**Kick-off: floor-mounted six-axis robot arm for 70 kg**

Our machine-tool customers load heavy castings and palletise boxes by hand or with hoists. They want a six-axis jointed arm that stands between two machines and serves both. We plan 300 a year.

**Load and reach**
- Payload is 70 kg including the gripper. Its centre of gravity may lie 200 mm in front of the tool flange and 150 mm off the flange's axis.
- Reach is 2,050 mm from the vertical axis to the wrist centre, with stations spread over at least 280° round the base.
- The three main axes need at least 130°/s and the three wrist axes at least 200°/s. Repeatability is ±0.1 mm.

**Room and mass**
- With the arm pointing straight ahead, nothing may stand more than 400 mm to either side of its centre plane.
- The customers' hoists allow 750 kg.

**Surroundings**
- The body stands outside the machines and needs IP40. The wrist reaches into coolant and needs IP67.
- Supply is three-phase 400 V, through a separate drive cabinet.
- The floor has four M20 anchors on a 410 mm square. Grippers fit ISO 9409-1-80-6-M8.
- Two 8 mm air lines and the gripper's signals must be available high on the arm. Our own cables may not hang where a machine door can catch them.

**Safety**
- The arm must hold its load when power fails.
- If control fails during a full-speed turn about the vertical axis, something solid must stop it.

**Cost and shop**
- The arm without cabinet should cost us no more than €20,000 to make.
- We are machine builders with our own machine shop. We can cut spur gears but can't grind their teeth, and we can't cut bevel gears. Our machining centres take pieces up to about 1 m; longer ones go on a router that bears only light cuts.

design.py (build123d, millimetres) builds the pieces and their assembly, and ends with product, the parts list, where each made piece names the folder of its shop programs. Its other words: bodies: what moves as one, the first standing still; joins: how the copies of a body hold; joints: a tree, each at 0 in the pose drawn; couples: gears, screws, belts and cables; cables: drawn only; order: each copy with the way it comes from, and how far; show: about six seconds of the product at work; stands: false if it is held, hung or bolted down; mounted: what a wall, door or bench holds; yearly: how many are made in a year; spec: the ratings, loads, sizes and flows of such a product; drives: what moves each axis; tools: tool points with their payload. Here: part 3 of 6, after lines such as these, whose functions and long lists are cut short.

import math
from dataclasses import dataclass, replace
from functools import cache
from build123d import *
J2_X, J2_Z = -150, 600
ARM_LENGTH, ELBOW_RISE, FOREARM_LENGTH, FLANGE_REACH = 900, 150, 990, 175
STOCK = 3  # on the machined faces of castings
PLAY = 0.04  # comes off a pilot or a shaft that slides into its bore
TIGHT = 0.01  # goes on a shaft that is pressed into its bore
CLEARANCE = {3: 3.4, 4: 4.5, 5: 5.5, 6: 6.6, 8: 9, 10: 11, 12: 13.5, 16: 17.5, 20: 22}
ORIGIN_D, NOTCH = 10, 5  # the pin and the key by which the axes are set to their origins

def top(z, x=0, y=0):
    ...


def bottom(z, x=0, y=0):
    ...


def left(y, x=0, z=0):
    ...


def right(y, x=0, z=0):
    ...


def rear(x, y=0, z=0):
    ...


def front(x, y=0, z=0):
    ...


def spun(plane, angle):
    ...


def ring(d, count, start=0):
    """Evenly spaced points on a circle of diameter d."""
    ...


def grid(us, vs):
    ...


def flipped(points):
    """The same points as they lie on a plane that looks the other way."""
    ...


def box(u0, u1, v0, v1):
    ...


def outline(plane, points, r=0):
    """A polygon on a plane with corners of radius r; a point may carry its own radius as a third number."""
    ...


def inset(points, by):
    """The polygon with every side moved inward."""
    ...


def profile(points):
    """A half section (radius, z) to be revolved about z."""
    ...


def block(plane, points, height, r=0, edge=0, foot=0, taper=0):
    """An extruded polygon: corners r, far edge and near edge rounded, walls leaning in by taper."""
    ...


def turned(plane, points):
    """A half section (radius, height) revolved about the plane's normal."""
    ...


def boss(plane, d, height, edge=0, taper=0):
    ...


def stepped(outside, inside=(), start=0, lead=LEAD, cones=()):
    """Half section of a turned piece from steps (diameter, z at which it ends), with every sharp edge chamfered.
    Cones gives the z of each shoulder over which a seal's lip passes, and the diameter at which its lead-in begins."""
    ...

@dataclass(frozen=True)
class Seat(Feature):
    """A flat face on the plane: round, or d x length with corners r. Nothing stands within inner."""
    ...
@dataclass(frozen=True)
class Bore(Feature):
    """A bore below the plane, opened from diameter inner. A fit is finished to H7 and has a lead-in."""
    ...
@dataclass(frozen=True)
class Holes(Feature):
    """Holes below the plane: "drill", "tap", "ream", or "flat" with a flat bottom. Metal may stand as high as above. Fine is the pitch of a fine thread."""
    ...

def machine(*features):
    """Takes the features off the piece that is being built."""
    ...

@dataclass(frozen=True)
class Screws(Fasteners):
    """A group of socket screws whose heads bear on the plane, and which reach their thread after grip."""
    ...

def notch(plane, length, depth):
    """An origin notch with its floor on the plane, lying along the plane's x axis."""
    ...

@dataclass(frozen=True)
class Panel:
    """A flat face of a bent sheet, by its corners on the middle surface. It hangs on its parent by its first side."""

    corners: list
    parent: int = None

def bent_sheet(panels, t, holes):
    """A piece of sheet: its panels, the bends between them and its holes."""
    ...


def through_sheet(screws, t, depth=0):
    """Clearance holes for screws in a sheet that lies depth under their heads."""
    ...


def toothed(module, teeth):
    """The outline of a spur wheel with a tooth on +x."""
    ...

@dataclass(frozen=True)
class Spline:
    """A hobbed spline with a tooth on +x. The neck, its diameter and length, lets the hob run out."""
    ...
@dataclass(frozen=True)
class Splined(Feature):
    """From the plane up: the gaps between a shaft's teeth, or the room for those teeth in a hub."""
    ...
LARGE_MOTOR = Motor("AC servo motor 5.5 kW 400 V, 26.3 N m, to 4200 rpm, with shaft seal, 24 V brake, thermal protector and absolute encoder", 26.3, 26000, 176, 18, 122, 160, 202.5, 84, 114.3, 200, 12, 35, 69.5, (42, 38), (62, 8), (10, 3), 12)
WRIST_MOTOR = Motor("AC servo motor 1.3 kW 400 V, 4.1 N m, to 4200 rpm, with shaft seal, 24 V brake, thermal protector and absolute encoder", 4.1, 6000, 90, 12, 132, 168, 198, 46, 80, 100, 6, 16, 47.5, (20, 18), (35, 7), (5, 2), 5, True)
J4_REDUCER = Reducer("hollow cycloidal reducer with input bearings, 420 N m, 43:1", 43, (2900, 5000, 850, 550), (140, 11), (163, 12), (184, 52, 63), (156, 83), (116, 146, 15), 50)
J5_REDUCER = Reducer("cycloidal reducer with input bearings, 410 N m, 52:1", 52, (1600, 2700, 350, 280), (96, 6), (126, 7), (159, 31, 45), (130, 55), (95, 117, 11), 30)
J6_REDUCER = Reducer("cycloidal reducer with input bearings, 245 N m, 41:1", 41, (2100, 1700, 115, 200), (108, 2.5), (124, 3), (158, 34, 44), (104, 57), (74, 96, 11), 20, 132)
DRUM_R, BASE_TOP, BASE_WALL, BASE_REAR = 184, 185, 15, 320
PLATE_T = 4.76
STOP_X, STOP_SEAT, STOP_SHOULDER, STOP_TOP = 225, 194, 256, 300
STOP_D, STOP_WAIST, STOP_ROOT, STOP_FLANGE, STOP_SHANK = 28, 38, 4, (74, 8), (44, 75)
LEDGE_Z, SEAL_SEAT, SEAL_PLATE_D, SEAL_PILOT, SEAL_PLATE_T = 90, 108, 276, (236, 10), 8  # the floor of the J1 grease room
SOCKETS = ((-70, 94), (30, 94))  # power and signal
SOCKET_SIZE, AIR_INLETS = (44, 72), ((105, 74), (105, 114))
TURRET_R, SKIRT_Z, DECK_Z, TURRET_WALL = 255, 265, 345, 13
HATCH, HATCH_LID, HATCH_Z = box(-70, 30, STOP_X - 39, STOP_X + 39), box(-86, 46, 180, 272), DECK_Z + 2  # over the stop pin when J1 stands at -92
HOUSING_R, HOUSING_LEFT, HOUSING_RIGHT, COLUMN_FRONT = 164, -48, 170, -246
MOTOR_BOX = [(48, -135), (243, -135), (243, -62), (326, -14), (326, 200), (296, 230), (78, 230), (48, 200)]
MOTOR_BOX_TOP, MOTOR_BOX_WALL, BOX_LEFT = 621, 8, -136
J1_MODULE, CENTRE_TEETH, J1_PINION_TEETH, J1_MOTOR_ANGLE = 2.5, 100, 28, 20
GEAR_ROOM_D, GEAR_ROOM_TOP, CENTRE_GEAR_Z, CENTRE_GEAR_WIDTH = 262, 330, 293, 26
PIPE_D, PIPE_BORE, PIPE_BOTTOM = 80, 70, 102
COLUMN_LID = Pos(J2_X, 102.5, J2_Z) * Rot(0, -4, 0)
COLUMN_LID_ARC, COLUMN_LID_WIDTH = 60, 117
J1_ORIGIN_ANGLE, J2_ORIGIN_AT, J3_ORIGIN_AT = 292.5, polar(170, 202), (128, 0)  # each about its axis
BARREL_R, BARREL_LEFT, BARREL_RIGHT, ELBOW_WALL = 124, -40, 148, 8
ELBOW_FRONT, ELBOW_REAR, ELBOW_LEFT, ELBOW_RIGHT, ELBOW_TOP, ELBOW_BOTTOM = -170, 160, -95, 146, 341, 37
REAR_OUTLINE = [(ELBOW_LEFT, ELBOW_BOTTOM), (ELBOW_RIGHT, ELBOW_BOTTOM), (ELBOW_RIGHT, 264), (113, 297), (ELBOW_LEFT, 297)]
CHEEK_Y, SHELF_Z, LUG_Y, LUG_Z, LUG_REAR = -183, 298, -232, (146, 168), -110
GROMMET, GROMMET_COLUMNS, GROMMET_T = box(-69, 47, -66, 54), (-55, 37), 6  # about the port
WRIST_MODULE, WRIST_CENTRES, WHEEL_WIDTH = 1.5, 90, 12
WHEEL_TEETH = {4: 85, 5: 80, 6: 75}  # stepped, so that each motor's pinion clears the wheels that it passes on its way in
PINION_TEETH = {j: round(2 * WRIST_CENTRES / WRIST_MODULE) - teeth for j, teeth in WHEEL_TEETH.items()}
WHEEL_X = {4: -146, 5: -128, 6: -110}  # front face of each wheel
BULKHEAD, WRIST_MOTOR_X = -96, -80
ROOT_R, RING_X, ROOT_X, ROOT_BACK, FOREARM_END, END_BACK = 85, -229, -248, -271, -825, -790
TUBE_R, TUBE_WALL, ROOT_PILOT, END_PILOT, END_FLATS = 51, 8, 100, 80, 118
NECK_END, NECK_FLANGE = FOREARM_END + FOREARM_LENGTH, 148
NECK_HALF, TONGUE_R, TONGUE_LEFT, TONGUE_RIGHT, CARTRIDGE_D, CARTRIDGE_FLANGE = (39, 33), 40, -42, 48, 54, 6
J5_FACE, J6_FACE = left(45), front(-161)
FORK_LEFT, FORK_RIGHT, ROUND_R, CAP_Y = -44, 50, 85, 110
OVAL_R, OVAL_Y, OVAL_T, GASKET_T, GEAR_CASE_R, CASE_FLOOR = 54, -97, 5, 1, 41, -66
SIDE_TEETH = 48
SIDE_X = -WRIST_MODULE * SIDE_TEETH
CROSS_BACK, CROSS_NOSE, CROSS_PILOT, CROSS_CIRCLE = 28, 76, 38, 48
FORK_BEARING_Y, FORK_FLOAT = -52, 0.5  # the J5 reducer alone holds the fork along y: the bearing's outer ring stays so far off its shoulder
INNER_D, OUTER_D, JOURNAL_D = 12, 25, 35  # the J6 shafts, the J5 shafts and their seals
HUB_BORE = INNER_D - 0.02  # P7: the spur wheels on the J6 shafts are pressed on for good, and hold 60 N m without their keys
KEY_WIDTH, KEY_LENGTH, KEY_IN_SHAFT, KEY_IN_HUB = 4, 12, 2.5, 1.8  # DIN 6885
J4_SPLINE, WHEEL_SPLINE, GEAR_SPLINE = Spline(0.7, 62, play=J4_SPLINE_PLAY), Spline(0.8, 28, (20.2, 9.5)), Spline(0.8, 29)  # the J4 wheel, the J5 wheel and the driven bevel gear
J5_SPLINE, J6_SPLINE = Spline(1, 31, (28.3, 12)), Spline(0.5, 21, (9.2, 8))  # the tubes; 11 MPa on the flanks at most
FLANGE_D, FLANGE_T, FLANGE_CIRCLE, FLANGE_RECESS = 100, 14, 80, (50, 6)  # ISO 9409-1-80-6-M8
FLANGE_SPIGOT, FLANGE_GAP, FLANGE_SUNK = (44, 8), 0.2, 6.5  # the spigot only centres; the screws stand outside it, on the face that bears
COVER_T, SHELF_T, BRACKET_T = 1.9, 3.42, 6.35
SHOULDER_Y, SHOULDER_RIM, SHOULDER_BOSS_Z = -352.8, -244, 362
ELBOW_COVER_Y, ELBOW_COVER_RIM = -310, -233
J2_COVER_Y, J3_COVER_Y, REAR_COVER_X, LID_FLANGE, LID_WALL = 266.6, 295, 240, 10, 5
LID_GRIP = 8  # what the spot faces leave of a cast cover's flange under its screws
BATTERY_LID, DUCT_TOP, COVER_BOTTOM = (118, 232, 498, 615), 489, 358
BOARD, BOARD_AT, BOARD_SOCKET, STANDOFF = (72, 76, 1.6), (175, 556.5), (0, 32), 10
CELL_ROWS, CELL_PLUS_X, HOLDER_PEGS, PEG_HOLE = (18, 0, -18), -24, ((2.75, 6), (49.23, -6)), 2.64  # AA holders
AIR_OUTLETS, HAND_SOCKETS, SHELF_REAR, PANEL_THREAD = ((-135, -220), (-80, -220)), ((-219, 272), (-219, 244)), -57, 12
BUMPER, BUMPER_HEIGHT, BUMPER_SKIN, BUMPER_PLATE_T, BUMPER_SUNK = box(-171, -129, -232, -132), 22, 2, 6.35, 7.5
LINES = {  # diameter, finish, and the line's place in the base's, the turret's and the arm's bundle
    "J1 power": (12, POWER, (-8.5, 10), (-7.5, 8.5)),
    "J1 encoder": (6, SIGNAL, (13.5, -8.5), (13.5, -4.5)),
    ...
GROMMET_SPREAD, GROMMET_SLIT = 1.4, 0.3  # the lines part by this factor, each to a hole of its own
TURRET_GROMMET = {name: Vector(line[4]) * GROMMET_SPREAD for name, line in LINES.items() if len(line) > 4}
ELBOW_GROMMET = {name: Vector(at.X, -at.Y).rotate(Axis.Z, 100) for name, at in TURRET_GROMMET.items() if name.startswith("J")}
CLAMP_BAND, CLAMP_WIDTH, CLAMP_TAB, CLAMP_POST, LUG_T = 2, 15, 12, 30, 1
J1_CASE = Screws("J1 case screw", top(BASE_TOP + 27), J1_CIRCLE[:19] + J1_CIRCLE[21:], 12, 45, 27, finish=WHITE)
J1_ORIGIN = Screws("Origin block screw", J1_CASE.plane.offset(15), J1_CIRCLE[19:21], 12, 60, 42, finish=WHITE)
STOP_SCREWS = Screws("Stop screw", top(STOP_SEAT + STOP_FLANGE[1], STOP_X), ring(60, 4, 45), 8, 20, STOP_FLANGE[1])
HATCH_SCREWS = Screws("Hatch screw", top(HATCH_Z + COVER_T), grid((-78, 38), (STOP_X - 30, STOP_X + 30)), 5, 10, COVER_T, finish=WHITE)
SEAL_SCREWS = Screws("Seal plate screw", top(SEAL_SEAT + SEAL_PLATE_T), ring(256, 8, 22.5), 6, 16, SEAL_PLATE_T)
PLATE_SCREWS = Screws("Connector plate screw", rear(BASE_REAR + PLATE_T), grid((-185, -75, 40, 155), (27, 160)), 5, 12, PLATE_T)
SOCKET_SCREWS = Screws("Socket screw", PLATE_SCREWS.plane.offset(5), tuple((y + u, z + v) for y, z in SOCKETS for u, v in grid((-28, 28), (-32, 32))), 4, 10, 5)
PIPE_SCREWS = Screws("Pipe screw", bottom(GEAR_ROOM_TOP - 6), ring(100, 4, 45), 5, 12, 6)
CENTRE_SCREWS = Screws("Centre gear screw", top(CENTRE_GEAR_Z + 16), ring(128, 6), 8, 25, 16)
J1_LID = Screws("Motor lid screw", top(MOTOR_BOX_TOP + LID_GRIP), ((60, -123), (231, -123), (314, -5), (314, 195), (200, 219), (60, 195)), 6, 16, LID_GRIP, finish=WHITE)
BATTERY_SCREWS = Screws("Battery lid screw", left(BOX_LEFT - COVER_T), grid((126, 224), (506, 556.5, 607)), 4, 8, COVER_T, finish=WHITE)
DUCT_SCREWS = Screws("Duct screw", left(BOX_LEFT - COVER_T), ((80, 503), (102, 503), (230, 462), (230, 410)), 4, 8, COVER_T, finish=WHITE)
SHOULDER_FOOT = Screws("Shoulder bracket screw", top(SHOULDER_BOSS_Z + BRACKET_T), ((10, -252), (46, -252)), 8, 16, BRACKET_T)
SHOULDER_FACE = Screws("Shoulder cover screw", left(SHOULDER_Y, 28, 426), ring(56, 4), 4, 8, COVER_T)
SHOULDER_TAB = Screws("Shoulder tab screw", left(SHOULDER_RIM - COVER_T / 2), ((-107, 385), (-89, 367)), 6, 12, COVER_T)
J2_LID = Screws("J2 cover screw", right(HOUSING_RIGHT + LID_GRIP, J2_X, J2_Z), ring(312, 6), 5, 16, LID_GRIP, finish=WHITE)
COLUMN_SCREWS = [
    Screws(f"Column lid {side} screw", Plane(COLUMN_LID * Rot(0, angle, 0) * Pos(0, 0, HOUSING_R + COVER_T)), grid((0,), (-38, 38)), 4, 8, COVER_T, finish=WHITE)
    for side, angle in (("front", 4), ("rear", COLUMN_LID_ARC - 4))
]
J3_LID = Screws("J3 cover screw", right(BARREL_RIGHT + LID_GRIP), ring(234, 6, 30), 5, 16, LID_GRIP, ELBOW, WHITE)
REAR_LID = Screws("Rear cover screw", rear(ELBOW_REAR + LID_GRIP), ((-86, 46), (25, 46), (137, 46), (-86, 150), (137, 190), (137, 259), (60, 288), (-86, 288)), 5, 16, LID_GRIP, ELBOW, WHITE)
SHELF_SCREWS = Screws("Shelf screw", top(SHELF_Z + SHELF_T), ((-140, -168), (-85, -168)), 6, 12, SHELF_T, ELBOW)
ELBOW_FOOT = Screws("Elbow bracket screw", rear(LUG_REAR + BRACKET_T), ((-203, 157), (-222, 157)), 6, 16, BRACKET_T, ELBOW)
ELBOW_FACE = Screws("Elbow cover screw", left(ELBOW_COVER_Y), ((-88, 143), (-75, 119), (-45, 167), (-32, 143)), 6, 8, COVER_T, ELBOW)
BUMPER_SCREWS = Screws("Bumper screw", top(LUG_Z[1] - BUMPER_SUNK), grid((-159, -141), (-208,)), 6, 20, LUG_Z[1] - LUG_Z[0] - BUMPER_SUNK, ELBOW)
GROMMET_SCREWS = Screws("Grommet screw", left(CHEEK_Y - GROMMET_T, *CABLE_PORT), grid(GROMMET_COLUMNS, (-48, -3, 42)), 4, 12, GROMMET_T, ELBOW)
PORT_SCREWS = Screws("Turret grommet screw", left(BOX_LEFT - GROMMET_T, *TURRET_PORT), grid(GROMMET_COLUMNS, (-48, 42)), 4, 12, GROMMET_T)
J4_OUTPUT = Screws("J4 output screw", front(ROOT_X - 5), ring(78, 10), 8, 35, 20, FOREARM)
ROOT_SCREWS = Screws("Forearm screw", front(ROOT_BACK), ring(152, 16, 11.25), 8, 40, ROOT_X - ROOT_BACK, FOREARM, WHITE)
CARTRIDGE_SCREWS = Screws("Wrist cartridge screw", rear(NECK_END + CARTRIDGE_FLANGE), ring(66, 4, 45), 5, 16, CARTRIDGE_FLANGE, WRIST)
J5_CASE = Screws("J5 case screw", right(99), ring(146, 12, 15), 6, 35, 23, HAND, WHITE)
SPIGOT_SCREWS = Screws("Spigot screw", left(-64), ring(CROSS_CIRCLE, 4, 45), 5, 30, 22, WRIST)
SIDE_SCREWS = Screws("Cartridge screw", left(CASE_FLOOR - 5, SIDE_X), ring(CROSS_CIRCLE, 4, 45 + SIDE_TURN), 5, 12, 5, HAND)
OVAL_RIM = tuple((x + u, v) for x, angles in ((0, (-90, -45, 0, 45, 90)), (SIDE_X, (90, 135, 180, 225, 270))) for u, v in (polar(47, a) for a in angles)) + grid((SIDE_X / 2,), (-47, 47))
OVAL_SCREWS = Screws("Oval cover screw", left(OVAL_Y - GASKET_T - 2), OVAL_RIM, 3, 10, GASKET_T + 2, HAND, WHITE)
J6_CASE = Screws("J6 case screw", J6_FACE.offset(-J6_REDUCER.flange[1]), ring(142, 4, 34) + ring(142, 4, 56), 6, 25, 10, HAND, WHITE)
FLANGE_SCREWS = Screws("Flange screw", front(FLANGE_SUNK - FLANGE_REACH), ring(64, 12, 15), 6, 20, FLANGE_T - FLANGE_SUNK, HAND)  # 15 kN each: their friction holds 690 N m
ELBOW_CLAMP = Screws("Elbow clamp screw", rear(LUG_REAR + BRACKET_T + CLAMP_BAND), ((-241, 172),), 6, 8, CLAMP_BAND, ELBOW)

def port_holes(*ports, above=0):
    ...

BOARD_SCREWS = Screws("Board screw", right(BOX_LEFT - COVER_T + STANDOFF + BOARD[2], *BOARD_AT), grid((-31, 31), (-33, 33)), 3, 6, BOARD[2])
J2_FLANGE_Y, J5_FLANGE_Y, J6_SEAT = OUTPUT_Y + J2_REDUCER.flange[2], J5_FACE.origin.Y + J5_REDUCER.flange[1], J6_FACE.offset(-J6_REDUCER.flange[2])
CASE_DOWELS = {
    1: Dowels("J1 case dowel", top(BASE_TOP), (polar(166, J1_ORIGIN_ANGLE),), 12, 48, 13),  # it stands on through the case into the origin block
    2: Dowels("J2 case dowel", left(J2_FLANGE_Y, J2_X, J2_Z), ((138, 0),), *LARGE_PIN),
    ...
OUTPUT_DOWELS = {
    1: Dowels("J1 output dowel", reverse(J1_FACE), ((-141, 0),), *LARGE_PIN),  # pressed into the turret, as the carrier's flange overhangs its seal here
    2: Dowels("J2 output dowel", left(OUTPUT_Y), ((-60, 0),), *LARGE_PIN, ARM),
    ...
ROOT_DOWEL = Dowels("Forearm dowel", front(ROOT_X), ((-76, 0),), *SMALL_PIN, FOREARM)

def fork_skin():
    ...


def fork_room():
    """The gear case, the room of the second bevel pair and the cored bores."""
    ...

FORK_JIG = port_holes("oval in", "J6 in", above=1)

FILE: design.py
FORK_CUTS = [
    Seat("Cover face", left(OVAL_Y, SIDE_X / 2), 2 * OVAL_R - SIDE_X + 10, 2 * OVAL_R + 10),
    Seat("Gear case floor", left(CASE_FLOOR), 80, inner=28, at=((0, 0), (SIDE_X, 0))),
    Bore("Fork bearing seat", left(CASE_FLOOR), 78, FORK_BEARING_Y + FORK_FLOAT - CASE_FLOOR, inner=66),
    Bore("Seal seat", left(FORK_BEARING_Y + FORK_FLOAT), 72, 9, inner=66),
    Bore("Cartridge bore", left(CASE_FLOOR, SIDE_X), CROSS_PILOT, 42, inner=32),
    SIDE_SCREWS.tapped(),
    OVAL_SCREWS.tapped(),
    Seat("J5 case face", right(J5_FLANGE_Y), 2 * ROUND_R + 6, inner=116),
    Bore("J5 case pilot", right(J5_FLANGE_Y), J5_REDUCER.body[0], J5_FLANGE_Y - FORK_RIGHT, inner=120),
    J5_CASE.tapped(),
    CASE_DOWELS[5].below(),
    *port_holes("J6 out"),
    Seat("J6 case face", J6_SEAT, 138, 140, height=12),
    Bore("J6 case pilot", J6_SEAT, J6_REDUCER.pilot[0], 14, inner=70),
    J6_CASE.tapped(),
    CASE_DOWELS[6].below(),
    notch(rear(OVAL_R - 2, FORK_LEFT - 7), 20, 4),
    *port_holes("oval out"),
]


def make_tilting_housing():
    with BuildPart() as fork:
        add(fork_skin())
        add(fork_room(), mode=Mode.SUBTRACT)
        machine(*FORK_CUTS, *FORK_JIG)
    return fork.part


# ================================================================ Cast covers: each body is the skin, or with a wall the room in it
J2_JOINT, J3_JOINT, REAR_JOINT, LID_JOINT, CAP_JOINT = right(HOUSING_RIGHT, J2_X, J2_Z), right(BARREL_RIGHT), rear(ELBOW_REAR), top(MOTOR_BOX_TOP), right(J5_FLANGE_Y + 0.5)


def lid_cuts(screws, d, length=0, at=(0, 0), inner=0):
    face, spot = screws.clear_from_behind().plane, LID_FLANGE - LID_GRIP
    return [Seat("Joint face", face, d, length, inner=inner, at=flipped((at,))), screws.clear_from_behind(spot + 1), replace(screws.sunk(spot), above=1)]


@cache
def j2_cover_body(wall=0):
    """Closes the J2 housing over the motor."""
    h = J2_COVER_Y - HOUSING_RIGHT
    skin = [(0, h), (98, h, 16), (147, 34, 16), (149, LID_FLANGE, 2), (HOUSING_R - 1, LID_FLANGE, 2), (HOUSING_R, -STOCK), (0, -STOCK)]
    return turned(J2_JOINT, [(0, h - wall), (96, h - wall, 11), (142, 32, 11), (145, -STOCK), (0, -STOCK)] if wall else skin)


@cache
def j3_cover_body(wall=0):
    """Closes the elbow's barrel over the J3 motor; the hood leans to the rear."""
    h = J3_COVER_Y - BARREL_RIGHT
    with BuildPart() as body:
        for z, x, r in ((-STOCK, -2, 108) if wall else (4, 0, 111), (h - wall, 37, 68 - wall)):
            with BuildSketch(top(z, x)):
                Circle(r)
        loft()
        fillet(body.faces().sort_by(Axis.Z)[-1].edges(), 14 - wall)
        if not wall:
            add(boss(top(-STOCK), 2 * BARREL_R, STOCK + LID_FLANGE, edge=2, taper=3))
    return J3_JOINT * body.part


@cache
def rear_cover_body(wall=0):
    """Closes the elbow behind the wrist motors; the hood holds their leads."""
    with BuildPart() as body:
        sections = ((-STOCK, box(-79, 127, 82, 277)) if wall else (4, box(-72, 126, 84, 276)), (REAR_COVER_X - ELBOW_REAR - wall, box(6, 116, 100, 263)))
        loft([outline(top(z), inset(points, wall), 22 - wall) for z, points in sections], ruled=True)
        fillet(body.faces().sort_by(Axis.Z)[-1].edges(), 9 - wall)
        if not wall:
            add(block(top(-STOCK), REAR_OUTLINE, STOCK + LID_FLANGE, r=11, edge=2, taper=3))
    return REAR_JOINT * body.part


@cache
def motor_lid_body(wall=0):
    low = -STOCK if wall else 4
    ridge = inset([(100, low), (108, 56), (190, 56), (226, 86), (246, 72), (302, 14), (303, low)], wall)
    with BuildPart() as body:
        extrude(outline(left(220), [(x, low, 0) if k in (0, 6) else (x, z, 12 - wall if k != 2 else 12 + wall) for k, (x, z) in enumerate(ridge)]), 280)
        extrude(outline(rear(90), [(-48 + wall, low, 0), (-44 + wall, 18, 10 - wall), (-12 + wall, 95 - wall, 0), (176 - wall, 95 - wall, 0), (206 - wall, low, 0)]), 220, mode=Mode.INTERSECT)
        add(block(top(low), inset(MOTOR_BOX, 3 + wall), 100, r=11 - wall, taper=3), mode=Mode.INTERSECT)
        add(block(top(low), box(126 + wall, 220 - wall, -118 + wall, -20), 31 - wall - low, r=12 - wall, edge=7 - wall, taper=6))
        if not wall:
            add(block(top(-STOCK), MOTOR_BOX, STOCK + LID_FLANGE, r=14, edge=2, taper=3))
    return LID_JOINT * body.part


@cache
def wrist_cap_body(wall=0):
    """The round housing over the J5 reducer."""
    h, seat = (y - CAP_JOINT.origin.Y for y in (CAP_Y, J5_FACE.origin.Y + J5_REDUCER.flange[2] - 2))
    skin = [(0, h), (65, h, 10), (ROUND_R - 1, h - 17, 8), (ROUND_R, -STOCK), (0, -STOCK)]
    return turned(CAP_JOINT, [(0, h - wall - 1), (62, h - wall - 1, 4), (63, seat), (73.5, seat, 2), (74, -STOCK), (0, -STOCK)] if wall else skin)


J2_COVER_CUTS = lid_cuts(J2_LID, 2 * HOUSING_R + 6, inner=280)
J3_COVER_CUTS = lid_cuts(J3_LID, 2 * BARREL_R + 6, inner=190)
REAR_COVER_CUTS = lid_cuts(REAR_LID, 262, 282, (25, 167))
MOTOR_LID_CUTS = lid_cuts(J1_LID, 300, 386, (187, 48))
WRIST_CAP_CUTS = [
    Seat("Rim", left(CAP_JOINT.origin.Y), 2 * ROUND_R + 6, inner=144),
    Bore("Flange recess", left(CAP_JOINT.origin.Y), J5_REDUCER.flange[0] + 1, J5_REDUCER.flange[2] - J5_REDUCER.flange[1] - 0.5, inner=122, fit=False),
    Bore("Pilot", left(J5_FACE.origin.Y + J5_REDUCER.flange[2]), J5_REDUCER.pilot[0], 11, inner=122),
    J5_CASE.sunk(CAP_Y - J5_CASE.plane.origin.Y),
    replace(J5_CASE.clear(), depth=9),
    *port_holes("J5"),
]


def cover(body, cuts):
    with BuildPart() as piece:
        add(body())
        add(body(LID_WALL), mode=Mode.SUBTRACT)
        machine(*cuts)
    return piece.part


def make_j2_cover():
    return cover(j2_cover_body, J2_COVER_CUTS)


def make_j3_cover():
    return cover(j3_cover_body, J3_COVER_CUTS)


def make_rear_cover():
    return cover(rear_cover_body, REAR_COVER_CUTS)


def make_motor_lid():
    return cover(motor_lid_body, MOTOR_LID_CUTS)


def make_wrist_cap():
    return cover(wrist_cap_body, WRIST_CAP_CUTS)


# ================================================================ Sheet covers and brackets
def on_y(y, points):
    return [(x, y, z) for x, z in points]


def skirt(a, b, y, parent):
    """A flange from the side a-b straight in to the plane y."""
    return Panel([a, b, (b[0], y, b[2]), (a[0], y, a[2])], parent)


def shoulder_cover_sheet():
    """Three facets over the harness loop at J2; the seams between its flanges are welded and dressed."""
    y = SHOULDER_Y + COVER_T / 2
    face = on_y(y, [(-69, 368), (-69, 664), (68, 529), (68, COVER_BOTTOM), (-59, COVER_BOTTOM)])
    low, high = on_y(y + 9, [(-112, 411), (-112, 707)])
    nose = [(x, y + 9 - 0.59 * (x + 112), z) for x, z in ((-201, 707), (-256, 652), (-256, 555))]
    edge = [(x, SHOULDER_RIM, z) for x, _, z in (face[0], low)]
    panels = [Panel(face), Panel([face[0], face[1], high, low], 0), Panel([low, high, *nose], 1)]
    panels += [skirt(a, b, SHOULDER_RIM, parent) for a, b, parent in ((face[0], low, 1), (face[1], face[2], 0), (face[1], high, 1), (high, nose[0], 2), (nose[0], nose[1], 2), (nose[2], low, 2))]
    panels.append(Panel([*edge, *((x - 19, y, z - 19) for x, y, z in edge[::-1])], 3))
    return panels, COVER_T, [through_sheet(SHOULDER_FACE, COVER_T), through_sheet(SHOULDER_TAB, COVER_T)]


def elbow_cover_sheet():
    """Covers the harness loop at J3; the seams between its flanges are welded and dressed."""
    y, rim = ELBOW_COVER_Y + COVER_T / 2, ELBOW_COVER_RIM
    a, b, c, d, e = on_y(y, [(-153, 243), (SHELF_REAR + 5, 243), (SHELF_REAR + 5, 200), (116, 28), (-75, -82)])
    fold = Vector(d) - Vector(e)
    drop = Vector(fold.Z, 0, -fold.X).normalized() * 70 + Vector(0, 46, 0)
    p, q = (tuple(Vector(e) + fold * share + drop) for share in (0.29, 0.69))
    peak = tuple(Vector(a) + (Vector(a) - Vector(e)) * (46 / 325) + Vector(0, rim - y, 0))
    panels = [Panel([a, b, c, d, e]), Panel([d, e, p, q], 0), Panel([e, a, peak, (e[0], rim, e[2])], 0), Panel([a, b, (b[0], rim, peak[2]), peak], 0)]
    panels += [skirt(c, d, rim, 0), skirt(e, p, rim, 1), skirt(p, q, rim, 1), skirt(q, d, rim, 1)]
    return panels, COVER_T, [through_sheet(ELBOW_FACE, COVER_T)]


def duct_sheet():
    """Leads the harness from the motor box into the shoulder cover."""
    wall, (x0, y0), (x1, y1) = BOX_LEFT - COVER_T / 2, (70, -345), (218, -272)
    face = [(x0, y0, DUCT_TOP), (x1, y1, DUCT_TOP), (x1, y1, COVER_BOTTOM), (x0, y0, COVER_BOTTOM)]
    panels = [Panel(face), skirt(face[0], face[1], wall, 0), skirt(face[1], face[2], wall, 0)]
    panels.append(Panel(on_y(wall, [(x0, DUCT_TOP), (113, DUCT_TOP), (113, 511), (x0, 511)]), 1))
    panels.append(Panel(on_y(wall, [(x1, 398), (x1, 474), (238, 474), (238, 398)]), 2))
    return panels, COVER_T, [through_sheet(DUCT_SCREWS, COVER_T)]


def shoulder_bracket_sheet():
    """Carries the shoulder cover."""
    y, z = SHOULDER_Y + COVER_T + BRACKET_T / 2, SHOULDER_BOSS_Z + BRACKET_T / 2
    panels = [Panel([(x, v, z) for x, v in box(-10, 66, y, -238)]), Panel(on_y(y, box(-10, 66, z, 466)), 0)]
    return panels, BRACKET_T, [through_sheet(SHOULDER_FOOT, BRACKET_T), SHOULDER_FACE.tapped(BRACKET_T)]


def elbow_bracket_sheet():
    """Carries the elbow cover and a harness clamp."""
    x, y = LUG_REAR + BRACKET_T / 2, ELBOW_COVER_Y + COVER_T + BRACKET_T / 2
    web = [(y, 106), (y, 180), (-270, 180), (-244, 190), (-194, 190), (-194, 136), (-236, 136), (-262, 106)]
    panels = [Panel([(x, u, v) for u, v in web]), Panel(on_y(y, [(x, 106), (x, 180), (-34, 180), (-20, 160), (-20, 132), (-50, 106)]), 0)]
    return panels, BRACKET_T, [through_sheet(ELBOW_FOOT, BRACKET_T), ELBOW_FACE.tapped(BRACKET_T), ELBOW_CLAMP.tapped(BRACKET_T)]

def shelf_sheet():
    """Carries the user's air fittings and signal sockets."""
    z = SHELF_Z + SHELF_T / 2
    panels = [Panel([(x, y, z) for x, y in box(-156, SHELF_REAR, -236, -155)]), Panel([(SHELF_REAR, y, v) for y, v in box(-233, -203, z, 228)], 0)]
    ports = [Holes("Fitting holes", plane, at, PANEL_THREAD + 0.5, SHELF_T, through=True) for plane, at in ((SHELF_TOP, AIR_OUTLETS), (SHELF_BACK, HAND_SOCKETS))]
    return panels, SHELF_T, [through_sheet(SHELF_SCREWS, SHELF_T), *ports]


SHELF_TOP, SHELF_BACK = top(SHELF_Z + SHELF_T), rear(SHELF_REAR + SHELF_T / 2)


def make_shoulder_cover():
    return bent_sheet(*shoulder_cover_sheet())


def make_elbow_cover():
    return bent_sheet(*elbow_cover_sheet())


def make_duct():
    return bent_sheet(*duct_sheet())


def make_shoulder_bracket():
    return bent_sheet(*shoulder_bracket_sheet())


def make_elbow_bracket():
    return bent_sheet(*elbow_bracket_sheet())


def make_fitting_shelf():
    return bent_sheet(*shelf_sheet())


COLUMN_LID_HOLES = [replace(through_sheet(screws, COVER_T + 1), above=1).seen_from(Plane(COLUMN_LID)) for screws in COLUMN_SCREWS]


def make_column_lid():
    """Rolled to the J2 housing; it shuts the window through which the column's screws are driven."""
    with BuildPart() as lid:
        revolve(outline(Plane.YZ, box(-COLUMN_LID_WIDTH / 2, COLUMN_LID_WIDTH / 2, HOUSING_R, HOUSING_R + COVER_T)), Axis.Y, COLUMN_LID_ARC)
        machine(*COLUMN_LID_HOLES)
    return lid.part


# ================================================================ Flat pieces: each lies on z = 0
CONNECTOR_PLATE, BATTERY_PLATE = rear(BASE_REAR), left(BOX_LEFT)
GASKET_PLATE, OVAL_PLATE = left(OVAL_Y), left(OVAL_Y - GASKET_T)
CONNECTOR_THREADS = SOCKET_SCREWS.tapped(PLATE_T).seen_from(CONNECTOR_PLATE)
OVAL_CUTS = [OVAL_SCREWS.sunk(OVAL_T - 2).seen_from(OVAL_PLATE), replace(OVAL_SCREWS.clear(), depth=2).seen_from(OVAL_PLATE)]
STANDOFF_HOLE, BOARD_HOLE, GASKET_FREE, OVAL_EDGE = 4.2, 3.2, 1.2, 1.5
OVAL_SIZE = (2 * OVAL_R + 2 - SIDE_X, 2 * OVAL_R + 2, OVAL_T)
STANDOFF_AT = tuple((BOARD_AT[0] + u, BOARD_AT[1] + v) for u, v in BOARD_SCREWS.at)


def make_connector_plate():
    """At the back of the base."""
    with BuildPart() as plate:
        with BuildSketch():
            add(outline(Plane.XY, box(-196, 166, 17, 170), 6))
            with Locations(*SOCKETS):
                RectangleRounded(*SOCKET_SIZE, 3, mode=Mode.SUBTRACT)
            for at, d in ((PLATE_SCREWS.at, CLEARANCE[PLATE_SCREWS.d]), (AIR_INLETS, PANEL_THREAD + 0.5)):
                with Locations(*at):
                    Circle(d / 2, mode=Mode.SUBTRACT)
        extrude(amount=PLATE_T)
        machine(CONNECTOR_THREADS)
    return plate.part


def make_battery_lid():
    with BuildPart() as lid:
        with BuildSketch():
            add(outline(Plane.XY, box(*BATTERY_LID), 4))
            for at, d in ((BATTERY_SCREWS.at, CLEARANCE[BATTERY_SCREWS.d]), (STANDOFF_AT, STANDOFF_HOLE)):
                with Locations(*at):
                    Circle(d / 2, mode=Mode.SUBTRACT)
        extrude(amount=COVER_T)
    return lid.part


def make_hatch_lid():
    """Shuts the hatch in the turret's deck through which a bent stop pin is lifted out."""
    with BuildPart() as lid:
        with BuildSketch():
            add(outline(Plane.XY, HATCH_LID, 6))
            with Locations(*HATCH_SCREWS.at):
                Circle(CLEARANCE[HATCH_SCREWS.d] / 2, mode=Mode.SUBTRACT)
        extrude(amount=COVER_T)
    return lid.part


def make_battery_board():
    """Carries the cells that keep the encoders' turn counts."""
    with BuildPart() as board:
        with BuildSketch():
            Rectangle(*BOARD[:2])
            with Locations(*BOARD_SCREWS.at):
                Circle(BOARD_HOLE / 2, mode=Mode.SUBTRACT)
            with Locations(*grid((CELL_PLUS_X,), CELL_ROWS)), Locations(*HOLDER_PEGS):
                Circle(PEG_HOLE / 2, mode=Mode.SUBTRACT)
        extrude(amount=BOARD[2])
    return board.part


def grommet(holes, screws):
    """Shuts a port round the harness: each line has a hole of its own size, and is pushed in along the slits from the lower edge."""
    spots = sorted(holes.values(), key=lambda at: at.Y)
    spots.insert(0, Vector(spots[0].X, GROMMET[0][1] - 1))
    with BuildPart() as piece:
        with BuildSketch():
            add(outline(Plane.XY, GROMMET, 5))
            with Locations(*screws.at):
                Circle(CLEARANCE[screws.d] / 2, mode=Mode.SUBTRACT)
            for name, at in holes.items():
                slit = min(spots[: spots.index(at)], key=lambda p: (p - at).length) - at
                with Locations(Location(at, math.degrees(math.atan2(slit.Y, slit.X)))):
                    Circle(LINES[name][0] / 2, mode=Mode.SUBTRACT)
                    Rectangle(slit.length, GROMMET_SLIT, align=(Align.MIN, Align.CENTER), mode=Mode.SUBTRACT)
        extrude(amount=GROMMET_T)
    return piece.part


def make_turret_grommet():
    return grommet(TURRET_GROMMET, PORT_SCREWS)


def make_grommet():
    return grommet(ELBOW_GROMMET, GROMMET_SCREWS)


def make_cover_gasket():
    """Under the oval cover, drawn before it is squeezed by a sixth."""
    with BuildPart() as gasket:
        with BuildSketch():
            with Locations((SIDE_X / 2, 0)):
                SlotCenterToCenter(-SIDE_X, 2 * OVAL_R)
                SlotCenterToCenter(-SIDE_X, 2 * GEAR_CASE_R, mode=Mode.SUBTRACT)
            with Locations(*OVAL_RIM):
                Circle(CLEARANCE[OVAL_SCREWS.d] / 2, mode=Mode.SUBTRACT)
        extrude(amount=GASKET_FREE)
    return gasket.part


def make_oval_cover():
    with BuildPart() as cover:
        with BuildSketch():
            with Locations((SIDE_X / 2, 0)):
                SlotOverall(*OVAL_SIZE[:2])
        extrude(amount=OVAL_T)
        chamfer(cover.faces().sort_by(Axis.Z)[-1].edges(), OVAL_EDGE)
        machine(*OVAL_CUTS)
    return cover.part


# ================================================================ Stops
ORIGIN_SIZE, ORIGIN_CORNER = (22, 62, 15), 4
ORIGIN_PLACE = Rot(0, 0, J1_ORIGIN_ANGLE) * Pos(167, 0, J1_CASE.plane.origin.Z)
ORIGIN_HOLES = [
    replace(holes, depth=ORIGIN_SIZE[2]).seen_from(Plane(ORIGIN_PLACE))
    for holes in (J1_ORIGIN.clear(), Holes("Origin hole", J1_ORIGIN.plane, CASE_DOWELS[1].at, ORIGIN_D, 0, "ream", through=True))
]
STOP_FOOT, STOP_COLLAR = top(STOP_SEAT - STOP_SHANK[1], STOP_X), STOP_SHANK[1] + STOP_FLANGE[1]
STOP_PIN = ([(STOP_SHANK[0] - PLAY, STOP_SHANK[1]), (STOP_FLANGE[0], STOP_COLLAR), (STOP_WAIST, STOP_SHOULDER - STOP_FOOT.origin.Z), (STOP_D, STOP_TOP - STOP_FOOT.origin.Z)], [])
STOP_HOLES = STOP_SCREWS.clear().seen_from(STOP_FOOT)
BUMPER_PLANE, BUMPER_PLATE = bottom(LUG_Z[0]), inset(flipped(BUMPER), BUMPER_SKIN)
BUMPER_THREADS = BUMPER_SCREWS.tapped(BUMPER_PLATE_T).seen_from(BUMPER_PLANE)


def make_origin_block():
    """Stands on the J1 case dowel. At J1's origin the origin pin drops through the turret's deck into the upper half of the same hole."""
    with BuildPart() as piece:
        with BuildSketch():
            RectangleRounded(*ORIGIN_SIZE[:2], ORIGIN_CORNER)
        extrude(amount=ORIGIN_SIZE[2])
        machine(*ORIGIN_HOLES)
    return piece.part


def make_stop_pin():
    """Meets the dog in the turret 3 degrees past each end of J1, and is held by its shank, not by its screws.
    At full speed, reach and load (2.8 kJ) its waist yields at 125 kN and bends by 20 degrees; a new one goes in through the hatch."""
    with BuildPart() as pin:
        revolve(profile([(*p, STOP_ROOT * (p == (STOP_WAIST / 2, STOP_COLLAR))) for p in stepped(*STOP_PIN)]), Axis.Z)
        machine(STOP_HOLES)
    return pin.part


def make_bumper_plate():
    """Lies in the back of the bumper and takes its screws, which come from above."""
    with BuildPart() as plate:
        extrude(outline(Plane.XY, BUMPER_PLATE, 3), BUMPER_PLATE_T)
        machine(BUMPER_THREADS)
    return plate.part


def make_bumper():
    """Meets the lower arm 3 degrees past the end of J3, with nothing but rubber of 90 Shore A in the struck face; 400 J squeeze it by half."""
    with BuildPart() as bumper:
        extrude(outline(Plane.XY, flipped(BUMPER), 4), BUMPER_HEIGHT, taper=1)
        extrude(outline(Plane.XY, BUMPER_PLATE, 3), BUMPER_PLATE_T, mode=Mode.SUBTRACT)
    return bumper.part


# ================================================================ Gears
# Each spur gear is centred by a ground bore and hobbed on it, in steel that is already hardened and tempered, so that no quench warps its teeth.
# At the drives' peaks their flanks bear 560 MPa at most, where this steel lasts at 770. The shop grinds no teeth, so they are not case-hardened
@dataclass(frozen=True)
class Wheel:
    """A spur wheel: its teeth, where they begin and end, the steps of its blank, and its keyway (width, depth) or spline."""

    module: float
    teeth: int
    face: tuple
    outside: list
    inside: list
    keyway: tuple = None
    spline: Spline = None

    @property
    def bore(self):
        return self.inside[0][0]


def tip(module, teeth):
    return module * (teeth + 2)


def wrist_wheel(teeth, hub_d, hub, inside, **torque):
    """A wheel of the wrist's train behind a hub of that length. The last step of its bore runs to its end."""
    end, (*steps, last) = hub + WHEEL_WIDTH, inside
    return Wheel(WRIST_MODULE, teeth, (hub, end), [(hub_d, hub), (tip(WRIST_MODULE, teeth), end)], [*steps, (last, end)], **torque)


PINION_HUB, PINION_SEAT, HUB_D, J4_HUB, J5_HUB = 28, 30, 17, (56, 4), (30, 13.5)
LONG_PINION_LENGTH = WRIST_MOTOR_X - WRIST_MOTOR.collar[1] - WHEEL_X[4]
SMALL_KEYWAY, PINION_KEYWAY = (KEY_WIDTH, KEY_IN_HUB), (WRIST_MOTOR.key[0], WRIST_MOTOR.key[1] + 0.3)
CENTRE_GEAR = Wheel(J1_MODULE, CENTRE_TEETH, (0, CENTRE_GEAR_WIDTH), [(tip(J1_MODULE, CENTRE_TEETH), CENTRE_GEAR_WIDTH)], [(100, CENTRE_SCREWS.grip), (215, CENTRE_GEAR_WIDTH)])
J1_PINION = Wheel(J1_MODULE, J1_PINION_TEETH, (0, 32), [(tip(J1_MODULE, J1_PINION_TEETH), 32)], [(LARGE_MOTOR.shaft, 32)], (LARGE_MOTOR.key[0], LARGE_MOTOR.key[1] + 0.3))
LONG_PINION = wrist_wheel(PINION_TEETH[4], PINION_HUB, LONG_PINION_LENGTH - WHEEL_WIDTH, [(WRIST_MOTOR.shaft, PINION_SEAT), 22], keyway=PINION_KEYWAY)
SHORT_PINION, J6_PINION = (wrist_wheel(PINION_TEETH[j], PINION_HUB, PINION_SEAT - WHEEL_WIDTH, [WRIST_MOTOR.shaft], keyway=PINION_KEYWAY) for j in (5, 6))
J4_WHEEL = wrist_wheel(WHEEL_TEETH[4], *J4_HUB, [(J4_REDUCER.centre, J4_HUB[1]), J4_SPLINE.bore], spline=J4_SPLINE)
J5_WHEEL = wrist_wheel(WHEEL_TEETH[5], *J5_HUB, [(OUTER_D, J5_HUB[1]), WHEEL_SPLINE.bore], spline=WHEEL_SPLINE)
J6_WHEEL, SIDE_WHEEL = (wrist_wheel(teeth, HUB_D, 2, [HUB_BORE], keyway=SMALL_KEYWAY) for teeth in (WHEEL_TEETH[6], SIDE_TEETH))
SIDE_WHEEL_HOLES = Holes("Driver holes", top(SIDE_WHEEL.face[1]), SPIGOT_SCREWS.at, 10, WHEEL_WIDTH, through=True)  # to the screws under the wheel
CENTRE_GEAR_HOLES = CENTRE_SCREWS.clear().seen_from(top(CENTRE_GEAR_Z))


def spur_wheel(wheel, *holes):
    start, end = wheel.face
    with BuildPart() as gear:
        extrude(top(start) * toothed(wheel.module, wheel.teeth), end - start, clean=False)
        if start:
            add(boss(Plane.XY, wheel.outside[0][0], start), clean=False)
        bore = [p for p in stepped(wheel.outside, wheel.inside, lead=0.3) if p[0] < max(wheel.inside)[0] / 2 + 1]
        revolve(profile([(0, end), *bore, (0, 0)]), Axis.Z, mode=Mode.SUBTRACT, clean=False)
        if wheel.keyway:
            width, depth = wheel.keyway
            extrude(outline(Plane.XY, box(0, wheel.bore / 2 + depth, -width / 2, width / 2)), end, mode=Mode.SUBTRACT, clean=False)
        machine(*holes, *[Splined("Spline", Plane.XY, wheel.spline, end, hub=True)] * bool(wheel.spline))
    return gear.part


def make_centre_gear():
    return spur_wheel(CENTRE_GEAR, CENTRE_GEAR_HOLES)


def make_j1_pinion():
    return spur_wheel(J1_PINION)


def make_short_pinion():
    return spur_wheel(SHORT_PINION)


def make_j6_pinion():
    return spur_wheel(J6_PINION)


def make_long_pinion():
    return spur_wheel(LONG_PINION)


def make_j4_wheel():
    return spur_wheel(J4_WHEEL)


def make_j5_wheel():
    return spur_wheel(J5_WHEEL)


def make_j6_wheel():
    return spur_wheel(J6_WHEEL)


def make_side_wheel():
    return spur_wheel(SIDE_WHEEL, SIDE_WHEEL_HOLES)


# ================================================================ Shafts, rings and cartridges: steps (diameter, end)
BEARINGS = {"6001": (12, 28, 8), "6901": (12, 24, 6), "6904": (20, 37, 9), "6005": (25, 47, 12), "6805": (25, 37, 7), "6906": (30, 47, 9), "6810": (50, 65, 7), "6812": (60, 78, 10), "6816": (80, 100, 10)}
INPUT_BEARINGS = {4: ("6810", (18, 75)), 5: ("6906", (13.5, 44)), 6: ("6904", (25, 47))}  # the pair in each wrist reducer, and the depths at which they begin
PIPE_SEAL, FORK_SEAL, J5_SEAL, J6_SEAL = (PIPE_D, 100, 10), (60, 72, 7), (JOURNAL_D, 47, 7), (14, 22, 4)
SEAL_TIPS = {14: 12.1, 35: 32, 60: 56, 80: 75.5}  # DIN 3760: the diameter at which a shaft's lead-in cone begins
CLIPS = {12: (11.5, 1), 24: (22.9, 1.2), 25: (23.9, 1.2), 45: (42.5, 1.75)}  # DIN 471: groove diameter, thickness
BORE_CLIP, BORE_CLIP_LAND, BORE_CLIP_WALL = (24, 25.2, 1.2), 2, 2.2  # a flat-wire snap ring in a groove to DIN 472: bore, groove diameter, thickness
GROOVE_WIDTH = {1: 1.1, 1.2: 1.3, 1.75: 1.85}
CROSS_TIP, CARTRIDGE_X = 14, 58  # distances from the bevel gears' apex
J5_INPUT_X, J6_INPUT_X, J5_WRIST_X = -111.5, -88, 37  # where the shafts begin; the last stays 1 clear of the J6 shaft's bearing
J5_INPUT_END, J5_WRIST_END = 183, 175
STUB_BEARING, STUB_SEAL = BORE_CLIP_LAND + GROOVE_WIDTH[BORE_CLIP[2]] + BEARINGS["6901"][2], 4  # the depth of the bearing in a J5 shaft's end, and the gap to the seal under it
J6_INPUT_SEAT, J6_WRIST_SEAT = J6_INPUT_X - J5_INPUT_X + J5_INPUT_END - STUB_BEARING, J5_WRIST_X + J5_WRIST_END - STUB_BEARING - CROSS_TIP
J5_TEETH, J6_TEETH, J6_STUB = 28, 18, 36  # lengths of the tubes' splines, and of a J6 shaft from that seat on
TUBE_FLOAT, TUBE_LAP, INNER_WAIST = 0.5, 4, J6_SEAL[0]
INNER_FIT, OUTER_FIT = INNER_D + TIGHT, OUTER_D + TIGHT
SNUG = 0.01  # comes off a ground seat on which a gear is pushed by hand
NUT_THREAD, RING_NUT = (20, 1, 6), (27.5, 6)  # diameter, pitch and length; outside and length
BEVEL_NOSE, BEVEL_END_WASHER = 12.5, (5.3, 15, 2)  # a small bevel gear's front face, from the apex
BEVEL_END = Screws("Small bevel screw", bottom(BEVEL_NOSE - BEVEL_END_WASHER[2]), ((0, 0),), 5, 12, CROSS_TIP - BEVEL_NOSE + BEVEL_END_WASHER[2])
BEVEL_END_THREAD = BEVEL_END.tapped().seen_from(top(CROSS_TIP))


def groove(d, start):
    """The step of a circlip's groove."""
    return CLIPS[d][0], start + GROOVE_WIDTH[CLIPS[d][1]]


def keyseat(z, d=INNER_D):
    """A keyseat on +x in a shaft of diameter d, with its middle at z."""
    return Seat("Keyseat", rear(d / 2 - KEY_IN_SHAFT, 0, z), KEY_WIDTH + 0.002, KEY_LENGTH, r=KEY_WIDTH / 2, height=KEY_IN_SHAFT + 0.5)


def splined(spline, start, end):
    return Splined("Spline", top(start), spline, end - start)


def j5_stub(end):
    """The end of a J5 shaft that takes the tube: seal journal, neck and spline outside; inside, the J6 shaft's seal and bearing, and a circlip's groove."""
    (neck, length), (bore, clip, thickness), seat, land = J5_SPLINE.neck, BORE_CLIP, end - STUB_BEARING, end - BORE_CLIP_LAND
    inside = [(15, seat - STUB_SEAL - J6_SEAL[2]), (J6_SEAL[1], seat), (bore, land - GROOVE_WIDTH[thickness]), (clip, land), (bore, end)]
    return [(JOURNAL_D, end - J5_TEETH - length), (neck, end - J5_TEETH), (J5_SPLINE.tip, end)], inside


def j6_stub(seat):
    """The end of a J6 shaft that takes the tube: the seat of the bearing that locates the shaft, between two circlips; neck and spline."""
    (neck, length), end, waist = J6_SPLINE.neck, seat + J6_STUB, seat - GROOVE_WIDTH[CLIPS[INNER_D][1]]
    return [(INNER_WAIST, waist), groove(12, waist), (INNER_FIT, seat + 6), groove(12, seat + 6), (INNER_D - PLAY, end - J6_TEETH - length), (neck, end - J6_TEETH), (J6_SPLINE.tip, end)]


def journal_cone(steps, d):
    """The lead-in at the far end of a shaft's seal journal."""
    return {end: SEAL_TIPS[d] for size, end in steps[0] if size == d}


PIPE_LENGTH, PIPE_FLANGE = DECK_Z - PIPE_BOTTOM, GEAR_ROOM_TOP - PIPE_BOTTOM
CABLE_PIPE = ([(PIPE_D - PLAY, PIPE_FLANGE - 31), (PIPE_D + TIGHT, PIPE_FLANGE - 21), (86, PIPE_FLANGE - 6), (112, PIPE_FLANGE), (PIPE_D - PLAY, PIPE_LENGTH)], [(PIPE_BORE, PIPE_LENGTH)])
PIPE_FLARES, PIPE_GROOVE, PIPE_CONE = (1.5, 2.5), PIPE_FLANGE + 6, {0: SEAL_TIPS[PIPE_D]}
PIPE_HOLES = PIPE_SCREWS.clear_from_behind().seen_from(top(PIPE_BOTTOM))
SEAL_PLATE_TOP, SEAL_PLATE_PLAY = SEAL_PILOT[1] + SEAL_PLATE_T, 0.2  # its O-ring centres it
SEAL_PLATE, SEAL_PLATE_PLANE = ([(SEAL_PILOT[0] - SEAL_PLATE_PLAY, SEAL_PILOT[1]), (SEAL_PLATE_D, SEAL_PLATE_TOP)], [(90, SEAL_PLATE_TOP - PIPE_SEAL[2]), (PIPE_SEAL[1], SEAL_PLATE_TOP)]), top(SEAL_SEAT - SEAL_PILOT[1])
SEAL_PLATE_GROOVE, SEAL_PLATE_HOLES = SEAL_PILOT[1] / 2, SEAL_SCREWS.clear().seen_from(SEAL_PLATE_PLANE)
ROOT_RING = ([(2 * ROOT_R, 19), (ROOT_PILOT - PLAY, 24)], [(J4_REDUCER.hub[0], 4), (42, 24 - J5_SEAL[2]), (J5_SEAL[1], 24)])
J4_NOTCH = notch(right(79, -228), 18, 7)  # across the gap between the case and the root ring
ROOT_RING_CUTS = [
    *(cut.seen_from(front(RING_X)) for cut in (J4_OUTPUT.clear(), ROOT_SCREWS.tapped(RING_X - ROOT_X), ROOT_DOWEL.below(), OUTPUT_DOWELS[4].above())),
    notch(bottom(8, J4_NOTCH.plane.origin.Y + 5), 10, 9),
]
J5_INPUT_SHAFT = (
    [(WHEEL_SPLINE.tip, 3.2), groove(24, 3.2), (WHEEL_SPLINE.tip, 16.5), (WHEEL_SPLINE.neck[0], 26), (OUTER_D - SNUG, 30), (OUTER_FIT, 37), (24.7, 104),
     (OUTER_FIT, 108.2), groove(25, 108.2), (OUTER_FIT, 121.5), (30, 124), *j5_stub(J5_INPUT_END)[0]],
    j5_stub(J5_INPUT_END)[1],
)
J5_INPUT_CUTS = [splined(WHEEL_SPLINE, 0, 16.5), splined(J5_SPLINE, J5_INPUT_END - J5_TEETH, J5_INPUT_END)]
J6_WHEEL_KEY, BEVEL_KEY, SIDE_WHEEL_KEY, LARGE_BEVEL_KEY = 15, 7, 69, 14
# The ring nut draws the driving bevel gear, its shim, both bearings and their spacer against the shoulder with 10 kN: friction alone holds twice J5's peak.
J5_WRIST_SHAFT = (
    [(NUT_THREAD[0], 5.5), (18.4, 7), (OUTER_D - SNUG, 20.5), (OUTER_FIT, 36), (24.7, 108), (OUTER_FIT, 123), (30, 125), *j5_stub(J5_WRIST_END)[0]],
    j5_stub(J5_WRIST_END)[1],
)
J5_WRIST_CUTS = [keyseat(LARGE_BEVEL_KEY, OUTER_D), splined(J5_SPLINE, J5_WRIST_END - J5_TEETH, J5_WRIST_END)]
RING_NUT_STEPS = ([RING_NUT], [(NUT_THREAD[0], RING_NUT[1])])
RING_NUT_SLOTS = [Seat("Key slots", spun(bottom(2), angle), RING_NUT[0] + 8, 5, r=2.4, height=2) for angle in (0, 90)]
BEVEL_SEAT = (INNER_D - SNUG, CROSS_BACK - CROSS_TIP)
J6_INPUT_SHAFT, J6_WRIST_SHAFT = ([(INNER_FIT, 22), *j6_stub(J6_INPUT_SEAT)], []), ([BEVEL_SEAT, (INNER_FIT, 22), *j6_stub(J6_WRIST_SEAT)], [])
J6_INPUT_CUTS, J6_WRIST_CUTS = (
    [*cuts, splined(J6_SPLINE, seat + J6_STUB - J6_TEETH, seat + J6_STUB)]
    for cuts, seat in (([keyseat(J6_WHEEL_KEY)], J6_INPUT_SEAT), ([keyseat(BEVEL_KEY), BEVEL_END_THREAD], J6_WRIST_SEAT))
)
CROSS_SHAFT = ([BEVEL_SEAT, (INNER_FIT, 22), (INNER_WAIST, 54), (INNER_FIT, 76)], [])
CROSS_CUTS = [keyseat(BEVEL_KEY), keyseat(SIDE_WHEEL_KEY), BEVEL_END_THREAD]
CARTRIDGE_END, CARTRIDGE_SPAN, CARTRIDGE_GROOVE = NECK_END + CARTRIDGE_FLANGE - CARTRIDGE_X, 90, 82  # its length, and where the rear bearing and the O-ring lie
SPACER, END_PLAY = (31.75, 3.3, CARTRIDGE_SPAN - BEARINGS["6005"][2]), 0.05  # outside, wall and length; it is so much longer than the land between the outer rings
WRIST_CARTRIDGE = ([(CARTRIDGE_D - PLAY, NECK_END - CARTRIDGE_X), (END_PILOT - PLAY, CARTRIDGE_END)], [(47, 12), (42, CARTRIDGE_SPAN - END_PLAY), (47, CARTRIDGE_END)])
WRIST_CARTRIDGE_HOLES = CARTRIDGE_SCREWS.clear().seen_from(rear(CARTRIDGE_X))
CROSS_BORE = [(28, 8), (24.5, 40), (28, CROSS_NOSE - CROSS_BACK)]
FORK_SPIGOT = ([(CROSS_PILOT - PLAY, 14), (60 + TIGHT, 34), (65, 36), (CROSS_PILOT, CROSS_NOSE - CROSS_BACK)], CROSS_BORE)
SPIGOT_CONE = {FORK_SPIGOT[0][0][1]: SEAL_TIPS[FORK_SEAL[0]]}
SIDE_CARTRIDGE = ([(CROSS_PILOT - PLAY, 38), (60, 43), (CROSS_PILOT, CROSS_NOSE - CROSS_BACK)], CROSS_BORE)
SPIGOT_HOLES, CARTRIDGE_HOLES = SPIGOT_SCREWS.clear().seen_from(left(-CROSS_BACK)), SIDE_SCREWS.clear().seen_from(left(-CROSS_BACK, SIDE_X))
FLANGE_PLANE, FLANGE_TOP = J6_FACE.offset(-FLANGE_SPIGOT[1]), FLANGE_SPIGOT[1] + FLANGE_T
TOOL_FLANGE = ([(FLANGE_SPIGOT[0] - PLAY, FLANGE_SPIGOT[1]), (FLANGE_D - 0.02, FLANGE_TOP)], [(0, FLANGE_TOP - FLANGE_RECESS[1]), (FLANGE_RECESS[0], FLANGE_TOP)])
FLANGE_CUTS = [
    notch(top(FLANGE_SPIGOT[1] - 0.5, -FLANGE_D / 2 - 2), 9, FLANGE_T + 1),
    FLANGE_SCREWS.sunk(FLANGE_SUNK).seen_from(FLANGE_PLANE),
    OUTPUT_DOWELS[6].above().seen_from(FLANGE_PLANE),
    FLANGE_SCREWS.clear().seen_from(FLANGE_PLANE),
    Holes("Tool threads", top(FLANGE_TOP), ring(FLANGE_CIRCLE, 6, 30), 8, FLANGE_T, "tap", through=True),
    Holes("Dowel holes", top(FLANGE_TOP), ring(FLANGE_CIRCLE, 2), 8, 8, "ream"),
]
J5_TUBE_X, J6_TUBE_X = J5_INPUT_X - J5_INPUT_END + J5_TEETH + TUBE_LAP, J6_INPUT_X - J6_INPUT_SEAT - J6_STUB + J6_TEETH + TUBE_LAP


@dataclass(frozen=True)
class Tube:
    """A drive tube. Each end is countersunk and broached so deep that it slides over a shaft's spline, with float."""

    d: float
    wall: float
    length: float
    spline: Spline
    depth: float

    @property
    def mouth(self):
        return self.spline.tip + 0.6

    @property
    def cuts(self):
        return [Splined("Spline", top(z), self.spline, self.depth, hub=True) for z in (0, self.length - self.depth)]


J5_TUBE = Tube(38.1, 4, J5_TUBE_X + FOREARM_LENGTH - J5_WRIST_X - J5_WRIST_END + J5_TEETH + TUBE_LAP, J5_SPLINE, J5_TEETH + TUBE_LAP + TUBE_FLOAT)
J6_TUBE = Tube(19.05, 4.7, J6_TUBE_X + FOREARM_LENGTH - CROSS_TIP - J6_WRIST_SEAT - J6_STUB + J6_TEETH + TUBE_LAP, J6_SPLINE, J6_TEETH + TUBE_LAP + TUBE_FLOAT)


def revolved(steps, *features, cones=()):
    with BuildPart() as piece:
        revolve(profile(stepped(*steps, cones=cones)), Axis.Z)
        machine(*features)
    return piece.part


def pipe_section():
    """The pipe's mouths are flared so that the harness twists on no edge."""
    r, (low, high) = PIPE_BORE / 2, PIPE_FLARES
    outside = [p for p in stepped(CABLE_PIPE[0], cones=PIPE_CONE) if p[0]]
    return [*outside, (r + high, PIPE_LENGTH), (r, PIPE_LENGTH - 2 * high), (r, 2 * low), (r + low, 0)]


def make_cable_pipe():
    with BuildPart() as pipe:
        revolve(profile(pipe_section()), Axis.Z)
        add(cord_groove(PIPE_D, PIPE_GROOVE), mode=Mode.SUBTRACT)
        machine(PIPE_HOLES)
    return pipe.part


def with_o_ring(steps, pilot, z, holes):
    with BuildPart() as piece:
        revolve(profile(stepped(*steps)), Axis.Z)
        add(cord_groove(pilot, z), mode=Mode.SUBTRACT)
        machine(holes)
    return piece.part


def make_seal_plate():
    """The floor of the J1 grease room. It stands still with the base, and its seal runs on the cable pipe."""
    return with_o_ring(SEAL_PLATE, SEAL_PILOT[0], SEAL_PLATE_GROOVE, SEAL_PLATE_HOLES)


def make_root_ring():
    return revolved(ROOT_RING, *ROOT_RING_CUTS)


def make_j5_input_shaft():
    return revolved(J5_INPUT_SHAFT, *J5_INPUT_CUTS, cones=journal_cone(J5_INPUT_SHAFT, JOURNAL_D))


def make_j6_input_shaft():
    return revolved(J6_INPUT_SHAFT, *J6_INPUT_CUTS, cones=journal_cone(J6_INPUT_SHAFT, INNER_WAIST))


def make_j5_wrist_shaft():
    return revolved(J5_WRIST_SHAFT, *J5_WRIST_CUTS, cones=journal_cone(J5_WRIST_SHAFT, JOURNAL_D))


def make_j6_wrist_shaft():
    return revolved(J6_WRIST_SHAFT, *J6_WRIST_CUTS, cones=journal_cone(J6_WRIST_SHAFT, INNER_WAIST))


def make_ring_nut():
    """Slim enough to pass the bearing seat in the driving bevel gear's mouth, which no standard lock nut is. It is tightened to 30 N m with a tube key."""
    return revolved(RING_NUT_STEPS, *RING_NUT_SLOTS)


def make_bearing_spacer():
    d, wall, length = SPACER
    with BuildPart() as spacer:
        revolve(profile(box(d / 2 - wall, d / 2, 0, length)), Axis.Z)
    return spacer.part


def make_cross_shaft():
    return revolved(CROSS_SHAFT, *CROSS_CUTS)


def make_wrist_cartridge():
    """Screwed to the wrist body; its flange is the forearm's pilot, and stays clear of that bore's floor."""
    return with_o_ring(WRIST_CARTRIDGE, CARTRIDGE_D, CARTRIDGE_GROOVE, WRIST_CARTRIDGE_HOLES)


def make_fork_spigot():
    return revolved(FORK_SPIGOT, SPIGOT_HOLES, cones=SPIGOT_CONE)


def make_side_cartridge():
    return revolved(SIDE_CARTRIDGE, CARTRIDGE_HOLES)


def make_tool_flange():
    return revolved(TOOL_FLANGE, *FLANGE_CUTS)


def drive_tube(tube):
    r, bore, mouth, end = tube.d / 2, tube.d / 2 - tube.wall, tube.mouth / 2, tube.length
    with BuildPart() as piece:
        revolve(profile([(mouth, 0), (r, 0), (r, end), (mouth, end), (bore, end - mouth + bore), (bore, mouth - bore)]), Axis.Z)
        machine(*tube.cuts)
    return piece.part


def make_j5_tube():
    return drive_tube(J5_TUBE)


def make_j6_tube():
    return drive_tube(J6_TUBE)


# ================================================================ Bought parts, to their catalogue sizes
CORD, CORD_GROOVE = 2, (1.6, 2.5)  # O-rings on the pilots: cord, depth and width of the groove; squeezed by 20%
PLUGS = {23: (27, 34), 17: (21, 28)}  # thread: outside, length
SOCKET_LENGTH = 10
LUG_MOUTH, POST = rear(19, 0, 2.7), (6.4, 14, CLAMP_POST)
CLOSED, BEARING_MOUTH, CARRIER_SPIGOT = ((0, 0),), ((42, -12), (47, 0)), 6
BEVEL_STEP, BEVEL_WASHER, BEVEL_SCREW = CROSS_BACK + 8, (10.5, 25, 4), (10, 20)  # the step in the driven bevel gear takes a washer

INPUT_SCREWS = {2: (35, 9), 3: (25, 7)}  # length of the screw that draws each input gear onto its motor's shaft, and the floor under its head
